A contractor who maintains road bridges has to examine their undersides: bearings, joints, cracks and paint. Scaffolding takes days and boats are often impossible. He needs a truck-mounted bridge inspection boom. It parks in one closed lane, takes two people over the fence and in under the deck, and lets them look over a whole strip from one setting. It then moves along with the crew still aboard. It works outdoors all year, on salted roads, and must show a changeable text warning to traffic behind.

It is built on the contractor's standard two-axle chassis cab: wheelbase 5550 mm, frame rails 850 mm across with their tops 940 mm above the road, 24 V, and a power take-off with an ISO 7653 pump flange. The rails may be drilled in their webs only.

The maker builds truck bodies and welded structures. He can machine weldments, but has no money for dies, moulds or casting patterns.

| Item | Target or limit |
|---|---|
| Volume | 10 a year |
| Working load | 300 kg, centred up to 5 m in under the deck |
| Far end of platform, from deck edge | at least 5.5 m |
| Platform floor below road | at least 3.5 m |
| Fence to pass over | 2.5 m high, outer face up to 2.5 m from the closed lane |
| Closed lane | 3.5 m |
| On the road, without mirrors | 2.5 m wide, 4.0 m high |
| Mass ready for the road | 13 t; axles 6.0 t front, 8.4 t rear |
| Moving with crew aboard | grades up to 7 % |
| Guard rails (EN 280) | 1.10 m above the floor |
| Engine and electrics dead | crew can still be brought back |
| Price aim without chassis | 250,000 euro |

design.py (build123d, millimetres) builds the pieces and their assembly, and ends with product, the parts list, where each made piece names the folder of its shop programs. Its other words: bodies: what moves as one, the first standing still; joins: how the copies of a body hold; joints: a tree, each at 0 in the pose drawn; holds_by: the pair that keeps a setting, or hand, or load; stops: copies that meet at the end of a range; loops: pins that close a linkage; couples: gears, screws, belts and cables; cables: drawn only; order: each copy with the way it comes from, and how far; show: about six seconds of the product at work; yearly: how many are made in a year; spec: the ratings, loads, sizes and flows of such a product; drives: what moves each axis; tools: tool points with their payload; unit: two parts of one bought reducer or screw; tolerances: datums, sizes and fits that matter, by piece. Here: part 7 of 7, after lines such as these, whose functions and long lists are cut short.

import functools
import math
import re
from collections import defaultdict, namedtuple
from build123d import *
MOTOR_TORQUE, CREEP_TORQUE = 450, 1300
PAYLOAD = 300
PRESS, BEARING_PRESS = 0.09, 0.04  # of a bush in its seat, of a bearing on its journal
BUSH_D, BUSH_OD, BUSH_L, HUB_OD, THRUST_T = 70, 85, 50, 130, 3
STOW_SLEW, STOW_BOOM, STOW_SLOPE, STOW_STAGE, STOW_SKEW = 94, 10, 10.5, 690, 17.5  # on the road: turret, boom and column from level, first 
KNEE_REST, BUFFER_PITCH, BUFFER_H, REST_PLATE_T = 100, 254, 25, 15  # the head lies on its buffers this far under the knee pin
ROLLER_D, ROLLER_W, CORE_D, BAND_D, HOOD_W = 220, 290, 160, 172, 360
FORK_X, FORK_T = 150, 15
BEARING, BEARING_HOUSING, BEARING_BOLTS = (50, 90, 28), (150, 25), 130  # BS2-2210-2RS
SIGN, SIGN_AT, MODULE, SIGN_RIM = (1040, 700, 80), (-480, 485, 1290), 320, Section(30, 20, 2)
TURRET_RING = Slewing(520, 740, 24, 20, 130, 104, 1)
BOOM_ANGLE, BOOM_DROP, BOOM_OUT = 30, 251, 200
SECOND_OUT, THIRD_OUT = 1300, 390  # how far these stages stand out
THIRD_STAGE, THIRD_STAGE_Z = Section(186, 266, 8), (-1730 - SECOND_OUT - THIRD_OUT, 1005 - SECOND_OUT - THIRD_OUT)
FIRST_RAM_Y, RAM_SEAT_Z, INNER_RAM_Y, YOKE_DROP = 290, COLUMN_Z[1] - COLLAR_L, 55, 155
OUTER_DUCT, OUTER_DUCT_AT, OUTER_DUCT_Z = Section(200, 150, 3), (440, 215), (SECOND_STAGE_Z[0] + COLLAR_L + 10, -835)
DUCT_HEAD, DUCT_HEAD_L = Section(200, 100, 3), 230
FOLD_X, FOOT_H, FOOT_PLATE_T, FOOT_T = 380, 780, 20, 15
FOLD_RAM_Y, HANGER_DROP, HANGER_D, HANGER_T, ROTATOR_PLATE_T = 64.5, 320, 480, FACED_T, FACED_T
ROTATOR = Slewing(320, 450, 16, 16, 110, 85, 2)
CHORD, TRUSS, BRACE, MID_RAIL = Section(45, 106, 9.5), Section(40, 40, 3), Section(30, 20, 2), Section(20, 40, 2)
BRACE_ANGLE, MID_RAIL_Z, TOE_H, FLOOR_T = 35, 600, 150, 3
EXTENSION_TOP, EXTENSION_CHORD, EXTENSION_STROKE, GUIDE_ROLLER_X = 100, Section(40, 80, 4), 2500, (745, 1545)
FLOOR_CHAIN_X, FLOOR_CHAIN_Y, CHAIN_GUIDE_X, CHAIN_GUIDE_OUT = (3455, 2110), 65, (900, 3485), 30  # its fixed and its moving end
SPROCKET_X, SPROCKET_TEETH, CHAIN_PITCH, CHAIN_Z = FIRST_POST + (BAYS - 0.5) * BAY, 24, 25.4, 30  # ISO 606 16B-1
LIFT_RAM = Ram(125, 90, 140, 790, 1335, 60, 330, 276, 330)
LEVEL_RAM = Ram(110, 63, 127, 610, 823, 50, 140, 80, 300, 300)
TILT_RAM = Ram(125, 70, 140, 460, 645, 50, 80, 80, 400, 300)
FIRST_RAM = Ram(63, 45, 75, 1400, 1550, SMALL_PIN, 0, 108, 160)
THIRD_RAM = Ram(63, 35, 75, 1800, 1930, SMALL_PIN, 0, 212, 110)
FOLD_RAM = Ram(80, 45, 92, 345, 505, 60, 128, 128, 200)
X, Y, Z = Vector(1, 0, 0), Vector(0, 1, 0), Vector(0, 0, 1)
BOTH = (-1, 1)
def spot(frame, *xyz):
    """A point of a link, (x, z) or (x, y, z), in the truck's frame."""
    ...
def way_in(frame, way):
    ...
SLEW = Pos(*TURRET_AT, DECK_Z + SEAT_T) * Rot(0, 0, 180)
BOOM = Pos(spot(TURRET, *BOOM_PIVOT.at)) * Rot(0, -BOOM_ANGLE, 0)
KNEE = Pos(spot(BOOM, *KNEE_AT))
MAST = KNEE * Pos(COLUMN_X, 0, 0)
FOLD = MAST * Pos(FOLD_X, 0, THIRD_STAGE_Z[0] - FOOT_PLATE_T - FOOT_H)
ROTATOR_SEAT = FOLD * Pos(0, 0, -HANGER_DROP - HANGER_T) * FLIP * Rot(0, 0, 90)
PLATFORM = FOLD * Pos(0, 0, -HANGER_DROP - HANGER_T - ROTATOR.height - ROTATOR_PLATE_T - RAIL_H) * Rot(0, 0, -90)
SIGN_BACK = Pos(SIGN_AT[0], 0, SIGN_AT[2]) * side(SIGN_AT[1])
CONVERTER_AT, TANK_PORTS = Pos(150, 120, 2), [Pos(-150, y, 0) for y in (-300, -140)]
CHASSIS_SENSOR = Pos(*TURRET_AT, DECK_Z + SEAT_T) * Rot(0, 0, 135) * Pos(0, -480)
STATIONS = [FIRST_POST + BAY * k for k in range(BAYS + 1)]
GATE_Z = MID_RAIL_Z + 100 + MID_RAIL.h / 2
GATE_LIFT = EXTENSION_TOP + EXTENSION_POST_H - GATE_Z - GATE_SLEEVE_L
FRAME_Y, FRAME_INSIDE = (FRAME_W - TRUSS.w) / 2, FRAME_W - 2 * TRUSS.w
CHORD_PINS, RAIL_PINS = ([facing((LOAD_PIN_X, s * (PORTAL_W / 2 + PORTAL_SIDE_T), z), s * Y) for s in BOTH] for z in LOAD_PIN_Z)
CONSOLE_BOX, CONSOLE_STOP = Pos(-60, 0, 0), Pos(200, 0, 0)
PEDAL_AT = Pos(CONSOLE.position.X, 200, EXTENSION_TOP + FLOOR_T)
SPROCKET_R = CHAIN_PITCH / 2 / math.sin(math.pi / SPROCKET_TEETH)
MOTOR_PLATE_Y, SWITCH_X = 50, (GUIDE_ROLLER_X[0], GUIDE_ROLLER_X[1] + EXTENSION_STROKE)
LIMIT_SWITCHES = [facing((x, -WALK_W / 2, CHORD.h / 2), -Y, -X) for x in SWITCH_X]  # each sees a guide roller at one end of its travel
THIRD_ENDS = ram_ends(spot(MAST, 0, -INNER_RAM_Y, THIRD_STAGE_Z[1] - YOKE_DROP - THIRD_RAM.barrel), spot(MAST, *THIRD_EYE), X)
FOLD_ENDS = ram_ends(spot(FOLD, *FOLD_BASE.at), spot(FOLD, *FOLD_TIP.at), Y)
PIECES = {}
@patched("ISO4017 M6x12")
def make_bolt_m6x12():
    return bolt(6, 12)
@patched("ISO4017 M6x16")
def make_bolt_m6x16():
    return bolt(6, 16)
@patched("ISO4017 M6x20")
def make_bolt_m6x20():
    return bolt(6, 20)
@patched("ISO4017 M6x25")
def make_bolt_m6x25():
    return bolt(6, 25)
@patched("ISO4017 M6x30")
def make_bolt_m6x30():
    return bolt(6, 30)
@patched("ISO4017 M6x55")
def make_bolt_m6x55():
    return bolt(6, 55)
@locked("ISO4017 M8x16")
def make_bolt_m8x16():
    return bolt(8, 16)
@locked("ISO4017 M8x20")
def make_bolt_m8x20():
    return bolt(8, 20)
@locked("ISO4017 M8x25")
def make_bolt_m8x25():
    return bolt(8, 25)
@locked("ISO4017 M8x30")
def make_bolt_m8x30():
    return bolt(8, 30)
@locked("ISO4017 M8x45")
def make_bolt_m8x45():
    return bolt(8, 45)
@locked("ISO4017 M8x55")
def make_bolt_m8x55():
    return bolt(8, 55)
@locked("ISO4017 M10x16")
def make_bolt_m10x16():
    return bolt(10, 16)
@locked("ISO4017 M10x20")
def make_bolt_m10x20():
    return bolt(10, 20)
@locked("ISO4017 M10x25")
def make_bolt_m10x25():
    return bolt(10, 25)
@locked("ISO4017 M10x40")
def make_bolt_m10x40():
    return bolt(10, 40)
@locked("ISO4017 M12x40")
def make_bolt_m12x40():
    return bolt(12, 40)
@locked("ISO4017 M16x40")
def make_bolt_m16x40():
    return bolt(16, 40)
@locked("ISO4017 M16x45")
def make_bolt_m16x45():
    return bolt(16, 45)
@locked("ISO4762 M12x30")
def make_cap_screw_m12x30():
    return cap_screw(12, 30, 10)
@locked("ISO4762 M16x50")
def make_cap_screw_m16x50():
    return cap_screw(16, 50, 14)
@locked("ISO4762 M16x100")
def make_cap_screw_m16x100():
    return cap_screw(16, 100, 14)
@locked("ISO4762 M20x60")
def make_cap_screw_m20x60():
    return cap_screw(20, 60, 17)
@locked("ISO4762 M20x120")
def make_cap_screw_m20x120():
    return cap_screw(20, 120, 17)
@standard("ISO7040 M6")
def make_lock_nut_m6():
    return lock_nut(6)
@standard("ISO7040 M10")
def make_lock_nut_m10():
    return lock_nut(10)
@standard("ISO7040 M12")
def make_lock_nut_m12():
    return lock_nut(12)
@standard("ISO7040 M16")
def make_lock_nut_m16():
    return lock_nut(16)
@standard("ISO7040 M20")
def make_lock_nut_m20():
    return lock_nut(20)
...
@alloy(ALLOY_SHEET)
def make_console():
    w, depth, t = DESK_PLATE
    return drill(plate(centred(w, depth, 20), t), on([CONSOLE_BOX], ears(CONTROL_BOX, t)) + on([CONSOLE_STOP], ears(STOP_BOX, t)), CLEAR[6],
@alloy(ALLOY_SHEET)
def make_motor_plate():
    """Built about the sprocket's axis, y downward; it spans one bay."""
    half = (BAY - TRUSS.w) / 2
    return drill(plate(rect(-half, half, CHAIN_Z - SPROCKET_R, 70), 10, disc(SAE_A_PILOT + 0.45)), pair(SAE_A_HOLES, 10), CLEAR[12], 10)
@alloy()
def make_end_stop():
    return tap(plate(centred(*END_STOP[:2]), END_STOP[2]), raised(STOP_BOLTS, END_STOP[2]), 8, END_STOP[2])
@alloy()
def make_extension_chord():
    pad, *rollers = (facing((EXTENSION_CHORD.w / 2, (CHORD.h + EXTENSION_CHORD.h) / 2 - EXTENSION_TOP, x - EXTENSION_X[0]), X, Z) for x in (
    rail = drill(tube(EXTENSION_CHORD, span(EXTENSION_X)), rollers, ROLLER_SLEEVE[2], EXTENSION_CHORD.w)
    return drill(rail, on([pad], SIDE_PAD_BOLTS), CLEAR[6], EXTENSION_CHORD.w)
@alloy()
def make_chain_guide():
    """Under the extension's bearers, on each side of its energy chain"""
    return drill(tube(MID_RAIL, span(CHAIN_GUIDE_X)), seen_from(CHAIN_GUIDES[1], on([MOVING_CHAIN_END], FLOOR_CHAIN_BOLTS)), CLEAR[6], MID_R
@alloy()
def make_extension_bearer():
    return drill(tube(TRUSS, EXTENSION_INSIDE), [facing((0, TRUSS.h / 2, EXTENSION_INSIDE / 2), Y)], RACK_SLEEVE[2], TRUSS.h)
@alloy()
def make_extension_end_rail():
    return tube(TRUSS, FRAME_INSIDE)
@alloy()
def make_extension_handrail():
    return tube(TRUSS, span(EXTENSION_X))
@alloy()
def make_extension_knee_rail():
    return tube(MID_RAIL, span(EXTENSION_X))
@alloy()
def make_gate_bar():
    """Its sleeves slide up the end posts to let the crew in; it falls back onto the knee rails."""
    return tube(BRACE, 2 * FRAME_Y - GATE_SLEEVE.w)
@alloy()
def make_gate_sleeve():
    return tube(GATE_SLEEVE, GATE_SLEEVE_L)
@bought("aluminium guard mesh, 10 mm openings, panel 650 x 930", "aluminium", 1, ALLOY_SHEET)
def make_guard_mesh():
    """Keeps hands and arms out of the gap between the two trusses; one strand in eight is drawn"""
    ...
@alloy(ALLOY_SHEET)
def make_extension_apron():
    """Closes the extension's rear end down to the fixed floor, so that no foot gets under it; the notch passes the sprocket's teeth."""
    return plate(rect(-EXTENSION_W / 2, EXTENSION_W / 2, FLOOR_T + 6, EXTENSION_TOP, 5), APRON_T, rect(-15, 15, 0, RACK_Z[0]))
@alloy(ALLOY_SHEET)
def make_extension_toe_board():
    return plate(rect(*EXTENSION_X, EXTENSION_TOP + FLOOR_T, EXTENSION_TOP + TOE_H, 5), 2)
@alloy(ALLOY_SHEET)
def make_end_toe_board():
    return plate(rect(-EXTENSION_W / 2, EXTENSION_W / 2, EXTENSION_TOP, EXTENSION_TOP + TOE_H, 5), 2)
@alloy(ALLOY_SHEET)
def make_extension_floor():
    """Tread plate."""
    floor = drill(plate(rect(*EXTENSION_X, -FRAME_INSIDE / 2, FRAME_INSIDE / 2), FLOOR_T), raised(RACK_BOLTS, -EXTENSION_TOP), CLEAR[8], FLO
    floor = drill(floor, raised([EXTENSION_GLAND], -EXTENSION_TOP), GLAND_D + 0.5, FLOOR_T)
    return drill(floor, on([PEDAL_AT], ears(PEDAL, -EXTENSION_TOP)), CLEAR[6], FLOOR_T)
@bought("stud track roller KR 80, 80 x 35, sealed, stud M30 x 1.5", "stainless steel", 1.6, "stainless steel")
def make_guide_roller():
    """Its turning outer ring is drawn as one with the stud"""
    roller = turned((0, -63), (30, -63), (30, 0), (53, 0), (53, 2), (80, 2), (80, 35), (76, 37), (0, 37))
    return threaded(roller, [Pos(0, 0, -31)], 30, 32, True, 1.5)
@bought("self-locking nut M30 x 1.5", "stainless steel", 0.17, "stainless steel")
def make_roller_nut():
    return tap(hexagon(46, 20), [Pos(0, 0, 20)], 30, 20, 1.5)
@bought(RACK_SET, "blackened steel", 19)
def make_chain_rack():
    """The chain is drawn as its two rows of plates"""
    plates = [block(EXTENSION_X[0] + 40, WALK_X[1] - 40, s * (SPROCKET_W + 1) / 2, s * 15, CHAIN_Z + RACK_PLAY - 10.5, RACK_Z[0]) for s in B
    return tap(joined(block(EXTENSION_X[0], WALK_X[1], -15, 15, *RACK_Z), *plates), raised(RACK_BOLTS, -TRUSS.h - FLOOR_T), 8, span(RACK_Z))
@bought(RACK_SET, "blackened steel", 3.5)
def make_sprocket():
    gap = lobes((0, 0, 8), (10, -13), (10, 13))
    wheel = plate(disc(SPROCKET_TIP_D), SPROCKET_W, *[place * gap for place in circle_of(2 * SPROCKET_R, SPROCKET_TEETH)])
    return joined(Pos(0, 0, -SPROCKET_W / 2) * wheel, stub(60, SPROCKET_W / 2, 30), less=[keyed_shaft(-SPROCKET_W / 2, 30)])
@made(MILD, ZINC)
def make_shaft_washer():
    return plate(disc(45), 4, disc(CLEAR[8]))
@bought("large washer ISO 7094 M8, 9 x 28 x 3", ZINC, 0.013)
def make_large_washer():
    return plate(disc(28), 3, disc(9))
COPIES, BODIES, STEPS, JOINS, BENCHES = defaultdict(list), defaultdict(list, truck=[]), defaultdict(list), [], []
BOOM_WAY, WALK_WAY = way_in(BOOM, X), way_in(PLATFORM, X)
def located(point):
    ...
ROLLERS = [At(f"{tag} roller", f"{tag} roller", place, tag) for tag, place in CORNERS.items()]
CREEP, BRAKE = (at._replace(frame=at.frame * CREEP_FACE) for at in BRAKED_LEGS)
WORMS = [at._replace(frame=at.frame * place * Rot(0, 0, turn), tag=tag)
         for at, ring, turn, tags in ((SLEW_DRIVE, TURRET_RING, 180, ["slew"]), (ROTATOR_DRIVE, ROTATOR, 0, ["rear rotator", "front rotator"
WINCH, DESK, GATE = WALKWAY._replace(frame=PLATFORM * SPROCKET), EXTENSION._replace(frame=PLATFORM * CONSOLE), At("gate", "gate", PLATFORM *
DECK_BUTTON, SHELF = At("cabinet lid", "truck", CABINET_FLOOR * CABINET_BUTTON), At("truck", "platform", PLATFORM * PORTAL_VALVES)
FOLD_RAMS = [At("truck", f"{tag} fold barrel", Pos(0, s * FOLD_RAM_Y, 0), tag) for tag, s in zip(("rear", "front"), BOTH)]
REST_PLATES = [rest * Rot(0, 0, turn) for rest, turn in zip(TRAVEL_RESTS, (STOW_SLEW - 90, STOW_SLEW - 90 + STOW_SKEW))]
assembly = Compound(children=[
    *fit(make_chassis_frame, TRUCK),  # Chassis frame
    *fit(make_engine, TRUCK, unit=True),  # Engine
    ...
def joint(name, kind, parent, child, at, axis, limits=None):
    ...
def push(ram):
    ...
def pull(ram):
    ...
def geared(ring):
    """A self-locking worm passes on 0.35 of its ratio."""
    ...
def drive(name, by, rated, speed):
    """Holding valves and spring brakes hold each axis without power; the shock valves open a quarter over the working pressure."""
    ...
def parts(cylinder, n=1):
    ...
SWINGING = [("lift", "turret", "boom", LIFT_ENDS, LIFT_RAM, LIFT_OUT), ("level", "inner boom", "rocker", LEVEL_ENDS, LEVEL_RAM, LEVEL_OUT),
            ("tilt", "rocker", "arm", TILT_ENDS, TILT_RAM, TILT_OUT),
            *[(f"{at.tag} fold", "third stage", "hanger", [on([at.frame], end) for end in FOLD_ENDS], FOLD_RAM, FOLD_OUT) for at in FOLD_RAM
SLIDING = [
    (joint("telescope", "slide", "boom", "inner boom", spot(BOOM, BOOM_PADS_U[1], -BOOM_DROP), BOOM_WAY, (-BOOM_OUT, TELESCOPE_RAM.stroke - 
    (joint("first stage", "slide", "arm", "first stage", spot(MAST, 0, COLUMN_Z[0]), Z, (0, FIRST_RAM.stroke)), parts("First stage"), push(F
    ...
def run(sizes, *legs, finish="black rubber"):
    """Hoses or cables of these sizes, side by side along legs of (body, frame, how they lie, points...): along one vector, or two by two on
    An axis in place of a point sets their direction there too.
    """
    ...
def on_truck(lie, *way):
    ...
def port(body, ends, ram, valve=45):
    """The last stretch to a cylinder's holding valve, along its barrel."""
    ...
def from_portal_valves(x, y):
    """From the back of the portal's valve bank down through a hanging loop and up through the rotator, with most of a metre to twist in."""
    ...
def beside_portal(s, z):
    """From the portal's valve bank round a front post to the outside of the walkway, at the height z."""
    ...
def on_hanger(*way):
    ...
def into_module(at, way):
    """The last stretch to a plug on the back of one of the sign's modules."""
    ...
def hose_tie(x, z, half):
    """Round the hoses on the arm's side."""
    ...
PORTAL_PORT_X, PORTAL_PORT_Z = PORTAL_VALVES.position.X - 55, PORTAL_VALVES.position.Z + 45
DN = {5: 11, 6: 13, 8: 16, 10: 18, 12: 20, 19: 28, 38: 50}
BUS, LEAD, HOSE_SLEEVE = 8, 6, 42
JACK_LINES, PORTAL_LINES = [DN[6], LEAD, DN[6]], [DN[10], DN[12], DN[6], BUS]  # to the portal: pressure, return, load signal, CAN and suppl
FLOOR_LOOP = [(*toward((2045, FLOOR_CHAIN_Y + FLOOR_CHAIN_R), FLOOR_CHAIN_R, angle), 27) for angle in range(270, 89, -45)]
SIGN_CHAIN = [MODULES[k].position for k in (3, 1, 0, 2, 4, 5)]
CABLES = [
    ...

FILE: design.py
    *run([DN[10]] * 2, ("arm", MAST, X, (-40, 335, RAM_SEAT_Z + 7), (0, 400, RAM_SEAT_Z - 55), (30, 410, 850), (50, 410, 380), (85, 510, 280)),
         ("first stage", MAST, X, (120, 610, 380), (100, 520, 1250), (60, 400, 1440), (-10, 200, 1490), (-45, 80, 1440), (-50, 55, 1357))),
    # The portal's four lines in two sleeves, through the head and along the arm to the column's carrier
    *run([HOSE_SLEEVE] * 2, ("inner boom", BOOM, Y, (2600, 278, -13), (2790, 315, -100)), ("inner boom", KNEE, X, (-400, 310, 250), (-290, 270, 40), (-248, 135, -14), (-248, -135, -14)),
         ("inner boom", KNEE, Z, (-130, -235, -32)), ("arm", KNEE, Z, (100, -228, -22), (385, -210, 68), (810, -246, 262), (1100, -256, 450)),
         ("arm", MAST, Z, (60, -262, 605)), ("arm", MAST, Y, (200, -225, 665)), ("arm", MAST, (X + Y).normalized(), (330, -176, 605))),
    *hose_tie(375, 93, 76), *hose_tie(795, 294, 86),
    # The same sleeves in the column's energy chain, down round its loop and up into the duct's head; the second stage is drawn at its lowest, and the links that roll as two side bands
    *run([30, HOSE_SLEEVE, HOSE_SLEEVE, 30], ("arm", MAST, X, (340, -176, 313), (347, -178, 150)),
         ("first stage", MAST, X, (425, -205, -900), (430, -205, -1075), (435, -164, -1175), (438, -65, -1215), (440, 34, -1175)), ("second stage", MAST, X, (440, 75, OUTER_DUCT_Z[1] - DUCT_HEAD_L))),
    # From couplings in the duct's head through a hanging loop, the inner duct and the rotator to the portal's valves
    *run(PORTAL_LINES, ("second stage", MAST, (X, Z), (400, 75, DUCT_HOSE_Z - 50), (400, 135, DUCT_HOSE_Z), (400, 270, DUCT_HOSE_Z), (400, 340, DUCT_HOSE_Z - 15)),
         ("second stage", MAST, (X, Y), (420, 440, DUCT_HOSE_Z - 120), (480, 450, -1780)), ("second stage", MAST, (-Z, Y), (355, 450, -1905)),
         ("third stage", MAST, (-X, Y), (230, 450, -1780), (250, 450, -840)), ("third stage", MAST, (-X, Z), (250, 335, -710)), ("third stage", MAST, (-X, -Y), (250, 220, -840), (250, 240, THIRD_STAGE_Z[0] - 60)),
         ("third stage", FOLD, (-X, -Y), (-170, 260, 200), (-260, 200, -30)), ("hanger", FOLD, (Z, -Y), (-230, 30, -170), (-90, 0, -200)), ("hanger", FOLD, (X, -Y), (0, 0, -HANGER_DROP)),
         ("platform", PLATFORM, Y, *from_portal_valves(0, 0)[:2:-1])),
    # Third stage: up between the foot's webs and through the foot plate
    *run([DN[10]] * 2, from_portal_valves(0, -55), on_hanger((-60, 0, 30), (-130, -45, 130), (-190, -45, 260)),
         ("third stage", FOLD, Y, (-130, -20, 150), (-160, 0, 290), (-335, 0, 490), (-FOLD_X, 0, 600)), ("third stage", FOLD, X, (-FOLD_X, -20, FOOT_H + 10)), port("third stage", THIRD_ENDS, THIRD_RAM, 25)),
    # Fold, over the hanger's hub on the side that it folds toward; rotator and extension
    *[hose for at, s in zip(FOLD_RAMS, BOTH) for hose in
      run([DN[5]] * 2, from_portal_valves(-20 * s, 40), on_hanger((20, 50 * s, 30), (-70, 90 * s, 170)), ("third stage", FOLD, Y, (-85, 90 * s, 70), (45, 75 * s, 150)),
          (at.body, at.frame * FOLD_ENDS[0][0], Y, (85, 0, 400), (80, 0, 245)))],
    *[hose for s in BOTH for hose in
      run([DN[6]] * 2, from_portal_valves(-45 * s, 40 * s), on_hanger(*[(s * x, s * y, z) for x, y, z in ((55, 50, 20), (120, 85, 70), (235, 100, 70), (300, 190, 70), (315, 280, 40), (315, 297, -28))]))],
    *run([DN[6]] * 2, beside_portal(1, 146), ("platform", PLATFORM, Z, (520, 412, 146), (SPROCKET_X - 260, 412, 146)),
         ("platform", PLATFORM, X, (SPROCKET_X - 20, 425, -40), (SPROCKET_X, 330, -155), (SPROCKET_X, 200, -158), (SPROCKET_X, 168, -117))),
    # 24 V and CAN on the truck
    *run(12, on_truck(X, (-680, 4975, 805), (-680, 4950, 880), (-620, 4830, 980), (-560, 4770, 1120), (-560, 4740, 1255), (-580, 4640, 1304), (-645, 4605, 1304), (-680, 4605, 1304), (-715, 4603, 1304), (-755, 4560, 1302), (-765, 4500, 1300), (-810, 4455, 1290), (-880, 4481, 1280))),
    *run(16, on_truck(X, (-700, 5000, 570), (-700, 4945, 590), (-700, 4930, 650), (-700, 4973, 701))),
    *run(16, on_truck(X, (-740, 4975, 805), (-730, 4960, 900), (-600, 4860, 1030), (-540, 4790, 1140), (-530, 4780, 1260), (-515, 4800, 1355), (-490, 4865, 1380), (-480, 4905, 1329))),
    *run(16, on_truck(X, (-480, 4955, 1329), (-465, 4995, 1380), (-420, 5100, 1350), (-390, 5300, 1311), (-279, 5400, 1311))),
    *run(16, on_truck(X, (-265, 5330, 1290), (-330, 5290, 1280), (-365, 5150, 1262), (-385, 4950, 1265), (-420, 4810, 1300), (-490, 4745, 1315), (-525, 4735, 1230), (-535, 4735, 1100),
                      (-570, 4780, 880), (-605, 4870, 640), (-615, 4935, 592), (-620, 5000, 590))),
    # The contactor's coil, from the stop button through the rescue button; the diverter's coil, through the rest switch
    *run(LEAD, ("truck", CABINET_FLOOR, X, (-110, 0, 152), (-110, -20, 118), (-110, -140, 118), (-110, -160, 152))),
    *run(LEAD, ("truck", CABINET_FLOOR, X, (-110, -160, 152), (-95, -145, 112), (100, 120, 85), (165, 150, 60), (235, 150, 60)), on_truck(X, (-600, 4880, 1290), (-570, 4925, 1278), (-529, 4930, 1276))),
    *run(LEAD, ("truck", REST_PLATES[0], X, (0, -39, REST_PLATE_T + 26), (0, -62, 22), (0, -54, -60), (0, -50, 80 - BOOM_REST_L)), on_truck(X, (-560, 4360, 1252), (-680, 4110, 1280), (-690, 4005, 1300))),
    *run(BUS, on_truck(X, (-770, 3985, 1320), (-830, 3985, 1320))),
    *run(LEAD, ("truck", CABINET_FLOOR, X, (0, -209, 36), (-60, -225, 50), (-150, -150, 50), (-120, -40, 45), (0, -29, 36))),
    *run(LEAD, ("truck", CABINET_FLOOR, X, (0, -29, 36), (120, -40, 45), (155, 100, 50), (110, 255, 45), (0, 259, 39))),
    *run(LEAD, ("truck", CABINET_FLOOR, X, (0, -29, 36), (-70, -38, 70), (-110, 0, 120), (-110, 0, 152))),
    *run(BUS, on_truck(X, (-880, 4481, 1280), (-820, 4465, 1304), (-755, 4520, 1310), (-710, 4568, 1304), (-680, 4570, 1304), (-650, 4568, 1304), (-615, 4520, 1300), (-615, 4250, 1270), (-665, 4080, 1290), (-665, 4005, 1300))),
    *run(BUS, on_truck(X, (-880, 4481, 1280), (-830, 4490, 1320), (-770, 4600, 1320), (-710, 4640, 1304), (-650, 4640, 1304), (-540, 4620, 1285), (-470, 4480, 1262), (-500, 4200, 1252), (-500, 2400, 1252), (-910, 2150, 1252), (-910, 1100, 1252), (-380, 750, 1280)),
         ("truck", SIGN_BACK, X, (*SIGN_INLET, -60), (*SIGN_INLET, 10), (150, 40, 24), (150, 71, 21))),
    *run(LEAD, on_truck(X, (-910, 2050, 1252), (-900, 1960, 1275), (-865, 1860, 1380), (-805, 1820, 1400), (-792, 1817, 1367))),
    *run(LEAD, on_truck(X, (-500, 2500, 1252), (-400, 2300, 1250), (0, 2100, 1255)), ("truck", CHASSIS_SENSOR, X, (0, -90, 17), (0, -39, 17))),
    *[lead for s in BOTH for lead in run(7, on_truck(X, (s * 425, 560, 830), (s * 480, 520, 830), (s * 560, 220, 790), (s * 560, 154, 790)))],
    # In the sign: 5 V and RS-485 to its controller, and 5 V to each module; the data goes from the controller to the first module, and from each one's output to the next one's input
    *run(5, ("truck", SIGN_BACK, X, (95, 120, 20), (20, 125, 22), (-50, 130, 17))),
    *run(4, ("truck", SIGN_BACK, X, (150, 71, 21), (120, 45, 24), (10, 100, 20), (-50, 112, 17))),
    *[lead for module in SIGN_CHAIN for way in [(module + 2 * Z - CONVERTER_AT.position).normalized()] for lead in
      run(5, ("truck", SIGN_BACK * CONVERTER_AT, X, 35 * Z, 8 * way + 48 * Z, 35 * way + 54 * Z), into_module(module + 15 * X, way))],
    *run(5, ("truck", SIGN_BACK, X, (-100, 138, 27), (-93, 141, 40), (-68, 151, 46)), ("truck", SIGN_BACK * Pos(SIGN_CHAIN[0]), X, (-45, 0, 52), (-12, 14, 62), (-8, 15, SIGN[2] + 2))),
    *[lead for a, b in zip(SIGN_CHAIN, SIGN_CHAIN[1:]) for way in [(b - a).normalized()] for lead in
      run(5, ("truck", SIGN_BACK * Pos(a + (-8, -15, SIGN[2] + 2)), X, (0, 0, 0), 6 * way - 18 * Z, 35 * way - 30 * Z), into_module(b + (-8, 15, 0), way))],
    # Sensors and controls on the links
    *run(LEAD, ("boom", BOOM, Y, (900, 60, -40), (860, 150, -60), (740, 160, -150), (700, 157, -212))),
    *run(LEAD, ("arm", MAST, Y, (-150, -250, 490), (-185, -215, 750), (-180, -160, 940), (-177, -119, 960))),
    *run(LEAD, from_portal_valves(-55, 10), on_hanger((50, 60, 25), (200, 70, 40), (250, 20, 20), (224, 0, 17))),
    *[lead for s in BOTH for lead in
      run(LEAD, from_portal_valves(55 * s, 20 * s), on_hanger(*[(s * x, -s * y, z) for x, y, z in ((60, 70, 25), (220, 100, 25), (250, 200, 25), (220, 290, 5), (217, 297, -39))]))],
    *[lead for place, s in zip(CHORD_PINS, BOTH) for lead in
      run(LEAD, beside_portal(s, 116), ("platform", PLATFORM * Pos(place.position), X, (-45, 60 * s, 25), (-12, 68 * s, 5), (0, 42 * s, 0)))],
    *[lead for place, s in zip(RAIL_PINS, BOTH) for lead in
      run(LEAD, ("platform", PLATFORM, X, (PORTAL_PORT_X, 80 * s, 790), (140, 130 * s, 800), (110, 380 * s, 880), (150, 425 * s, 930), (330, 425 * s, 1040)),
          ("platform", PLATFORM * Pos(place.position), X, (-45, 60 * s, -15), (-12, 68 * s, -3), (0, 42 * s, 0)))],
    *run(LEAD, ("platform", SHELF.frame, X, (90, -30, 30), (170, -45, 30), (215, -35, 28), (220, -8, 28))),
    *[lead for place, z in zip(LIMIT_SWITCHES, (128, 138)) for lead in
      run(LEAD, beside_portal(-1, z), ("platform", PLATFORM, X, (520, -408, z), (place.position.X - 90, -408, z)), ("platform", PLATFORM * place, X, (10, -65, 14), (0, -39, 17)))],
    # To the extension: along the right chord, up through the floor, and round the energy chain's loop under the extension's floor
    *run(BUS, beside_portal(1, 126), ("platform", PLATFORM, X, (520, 408, 126), (3380, 408, 126), (3475, 412, 30), (3495, 400, -20), (3515, 340, -42), (3560, 150, -65), (3570, 92, -55), (3570, 85, -20), (3570, 85, 8),
                                      (3548, 74, 28), (3510, FLOOR_CHAIN_Y, 27), (3320, FLOOR_CHAIN_Y, 27)),
         ("extension", PLATFORM, X, *FLOOR_LOOP, (2170, 215, 32), (2210, 218, 52), (2240, 240, 72), (2260, 270, 98), (2260, 270, 135), (2255, 282, 300), (2220, 282, 600), (2100, 262, 665), (1720, 250, 680)),
         ("extension", DESK.frame * CONSOLE_BOX, X, (20, -85, -22), (5, -120, 20), (0, -105, 58), (0, -74, 62))),
    # The links of that chain that roll, as its two side bands
    *[band for s in BOTH for band in
      run(18, ("platform", PLATFORM * Pos(0, 0, 14 * s), X, (3320, FLOOR_CHAIN_Y, 27)), ("extension", PLATFORM * Pos(0, 0, 14 * s), X, *FLOOR_LOOP, (FLOOR_CHAIN_X[1], 215, 32)), finish="black plastic")],
    # From the control box to the stop button, the foot switch and the safety edges
    *run(LEAD, ("extension", DESK.frame, X, (-60, -74, 62), (-20, -100, 50), (160, -90, 30), (200, -48, 28))),
    *run(LEAD, ("extension", DESK.frame, X, (-60, -74, 62), (-70, -105, 20), (-90, -40, -50), (-110, 40, -200), (-110, 30, -560)), ("extension", PLATFORM * PEDAL_AT, X, (-90, -70, 12), (-30, -120, 20), (0, -94, 27))),
    *run(LEAD, ("extension", DESK.frame, X, (-60, -74, 62), (-85, -105, 20), (-150, -40, -35), (-300, 30, -60)), ("extension", PLATFORM, X, (750, 262, 660), (660, 275, 650), (630, 300, 640))),
    *[lead for s in BOTH for lead in run(LEAD, ("extension", PLATFORM, X, (630, s * FRAME_Y, 132), (628, s * FRAME_Y, 95), (627, s * FRAME_Y, 62)))],
]

product = {
    "name": "Truck-mounted under-bridge inspection boom",
    "yearly": 10,

    "pieces": PIECES,
    "bodies": BODIES,
    "joins": JOINS,
    "joints": [
        joint("slew", "hinge", "truck", "turret", spot(SLEW, 0, 60), Z, (-90, 100)),
        joint("lift", "hinge", "turret", "boom", BOOM.position, -Y, (-BOOM_ANGLE, 60 - BOOM_ANGLE)),
        SLIDING[0][0],
        joint("knee", "hinge", "inner boom", "rocker", KNEE.position, -Y, (-55, 32)),
        joint("tilt", "hinge", "rocker", "arm", KNEE.position, -Y, (0, 90)),
        *[slide for slide, *_ in SLIDING[1:]],
        joint("fold", "hinge", "third stage", "hanger", FOLD.position, -Y, (-90, 0)),
        joint("platform slew", "hinge", "hanger", "platform", spot(ROTATOR_SEAT, 0, 60), -Z, (0, 180)),
        joint("extension", "slide", "platform", "extension", spot(PLATFORM, GUIDE_ROLLER_X[1], CHORD.h / 2), WALK_WAY, (0, EXTENSION_STROKE)),
        {**joint("gate", "slide", "extension", "gate", spot(PLATFORM, STATIONS[-1], GATE_Z), Z, (0, GATE_LIFT)), "holds_by": "hand"},
        joint("sprocket", "hinge", "platform", "sprocket", spot(WINCH.frame, 0, MOTOR_PLATE_Y), way_in(WINCH.frame, Z)),
        *[joint(f"{at.tag} worm", "hinge", at.body, f"{at.tag} worm", at.frame.position, way_in(at.frame, Z)) for at in WORMS],
        *[joint(f"{name} barrel", "hinge", base, f"{name} barrel", ends[0][0].position, -Y, (-110, 110)) for name, base, _, ends, _, _ in SWINGING],
        *[joint(f"{name} rod", "slide", f"{name} barrel", f"{name} rod", ends[1][0].position, way_in(ends[0][0], Z), (-out, ram.stroke - out)) for name, _, _, ends, ram, out in SWINGING],
        *[joint(at.body, "hinge", f"{at.tag} leg", at.body, spot(at.frame, 0, ROLLER_D / 2), -X)
          | ({"holds_by": ["Roller brake case-1", "Roller brake shaft-1"]} if at.tag == BRAKE.tag else {}) for at in ROLLERS],
        # The chassis's steering and springs, the hand pump's lever and the travel along the road have no joints
        *[joint(name, "hinge", "truck", name, place.position, -X) for name, place in WHEELS.items()],
    ],
    "loops": [{"between": [f"{name} rod", tip], "at": located(ends[1][0].position), "axis": [0, -1, 0]} for name, _, tip, ends, _, _ in SWINGING],
    "couples": [
        {"follows": "slew worm", "drive": "slew", "ratio": TURRET_RING.ratio, "between": ["Slew worm-1", "Slew ring-1"], "unit": True},
        *[{"follows": f"{at.tag} worm", "drive": "platform slew", "ratio": ROTATOR.ratio, "between": [f"Rotator worm-{n}", "Rotator ring-1"], "unit": True} for n, at in enumerate(WORMS[1:], 1)],
        {"follows": "sprocket", "drive": "extension", "ratio": 360 / (SPROCKET_TEETH * CHAIN_PITCH), "between": ["Sprocket-1", "Chain rack-1"], "unit": True},
    ],
    # Lift, knee, tilt and fold end with their cylinders' strokes; the controllers end slew and platform slew, by their encoders
    "stops": [
        *[{"joint": slide["name"], "at": end, "between": by} for slide, by, _, _ in SLIDING for end in slide["range"]],
        {"joint": "extension", "at": 0, "between": ["Guide roller-1", "End stop-1"]},
        {"joint": "extension", "at": EXTENSION_STROKE, "between": ["Guide roller-3", "End stop-3"]},
        {"joint": "gate", "at": 0, "between": ["Gate bar-1", "Extension knee rail-1"]},
        {"joint": "gate", "at": GATE_LIFT, "between": ["Gate sleeve-1", "Extension handrail-1"]},
    ],
    # The controllers keep the links off the truck and, at work, the column plumb and the walkway level; tilt and fold run only to stow, with the walkway empty and all stages in
    # A cylinder's lever changes over the range (lift 0.66 to 0.77 m, knee 0.24 to 0.46, tilt 0.2 to 0.32, fold 0.15 to 0.24); it is rated as drawn
    "drives": [
        drive("slew", ["Motor case-1", "Motor shaft-1"], geared(TURRET_RING), 3),
        drive("lift", parts("Lift"), push(LIFT_RAM) * 0.76, 1.5),
        drive("knee", parts("Level"), pull(LEVEL_RAM) * 0.44, 2),
        drive("tilt", parts("Tilt"), push(TILT_RAM) * 0.2, 2),
        drive("fold", parts("Fold"), 2 * pull(FOLD_RAM) * 0.197, 2),  # one of the two cylinders is named
        drive("platform slew", ["Motor case-2", "Motor shaft-2"], geared(ROTATOR), 3),  # one of the two motors is named
        drive("extension", ["Motor case-4", "Motor shaft-4"], 1000 * MOTOR_TORQUE / SPROCKET_R, 150),
        drive("right rear roller", ["Creep motor case-1", "Creep motor shaft-1"], CREEP_TORQUE, 50),
        *[drive(slide["name"], by, force, speed) for slide, by, force, speed in SLIDING],
    ],
    "tools": [{"on": "Extension floor-1", "at": located(spot(PLATFORM, 6000 - EXTENSION_STROKE, CHORD.h + FLOOR_T)), "payload_kg": PAYLOAD}],
    "cables": CABLES,
    "tolerances": {
        "Bush": {"features": [{"at": [(BUSH_OD + PRESS) / 2, 0, BUSH_L / 2], "size": [-0.011, 0.011]}]},
        **{seat: {"features": [{"at": [BUSH_OD / 2, 0, BUSH_L / 2], "size": [-0.011, 0.011]}]} for seat in ("Main hub", "Knee boss")},
        **{core: {"features": [{"at": [(CORE_D + PRESS) / 2, 0, 0], "size": [-0.02, 0.02]},
                               *[{"at": [(BEARING[0] + BEARING_PRESS) / 2, 0, s * (FORK_X + FORK_T + 10)], "size": [-0.016, 0]} for s in BOTH]]} for core in ("Roller core", "Driven core")},
    },
    # Each weldment is painted before anything is fitted to it; the order leaves that out
    "order": [*[{"group": bench, "steps": STEPS[bench]} for bench in BENCHES], *STEPS["truck"]],
    "show": [
        {"move": {"platform slew": 90}, "seconds": 1},
        {"move": {"extension": EXTENSION_STROKE}, "seconds": 1},
        {"move": {"extension": 0, "platform slew": 0}, "seconds": 1},
        {"move": {"third stage": THIRD_OUT, "second stage": SECOND_OUT, "first stage": FIRST_RAM.stroke, "lift": 12, "knee": -12, "telescope": 500}, "seconds": 1.2},
        {"move": {"tilt": 90 - STOW_SLOPE, "fold": STOW_SLOPE - 90, "first stage": STOW_STAGE, "telescope": -BOOM_OUT, "lift": 0, "knee": 0}, "seconds": 1.2},
        {"move": {"slew": STOW_SLEW, "platform slew": 90 - STOW_SKEW}, "seconds": 1.2},
        {"move": {"lift": STOW_BOOM - BOOM_ANGLE, "knee": BOOM_ANGLE - STOW_BOOM}, "seconds": 0.8},
    ],
    "spec": {"grams": 11.5e6, "volts": 24, "use": "vehicle, outdoor"},
}
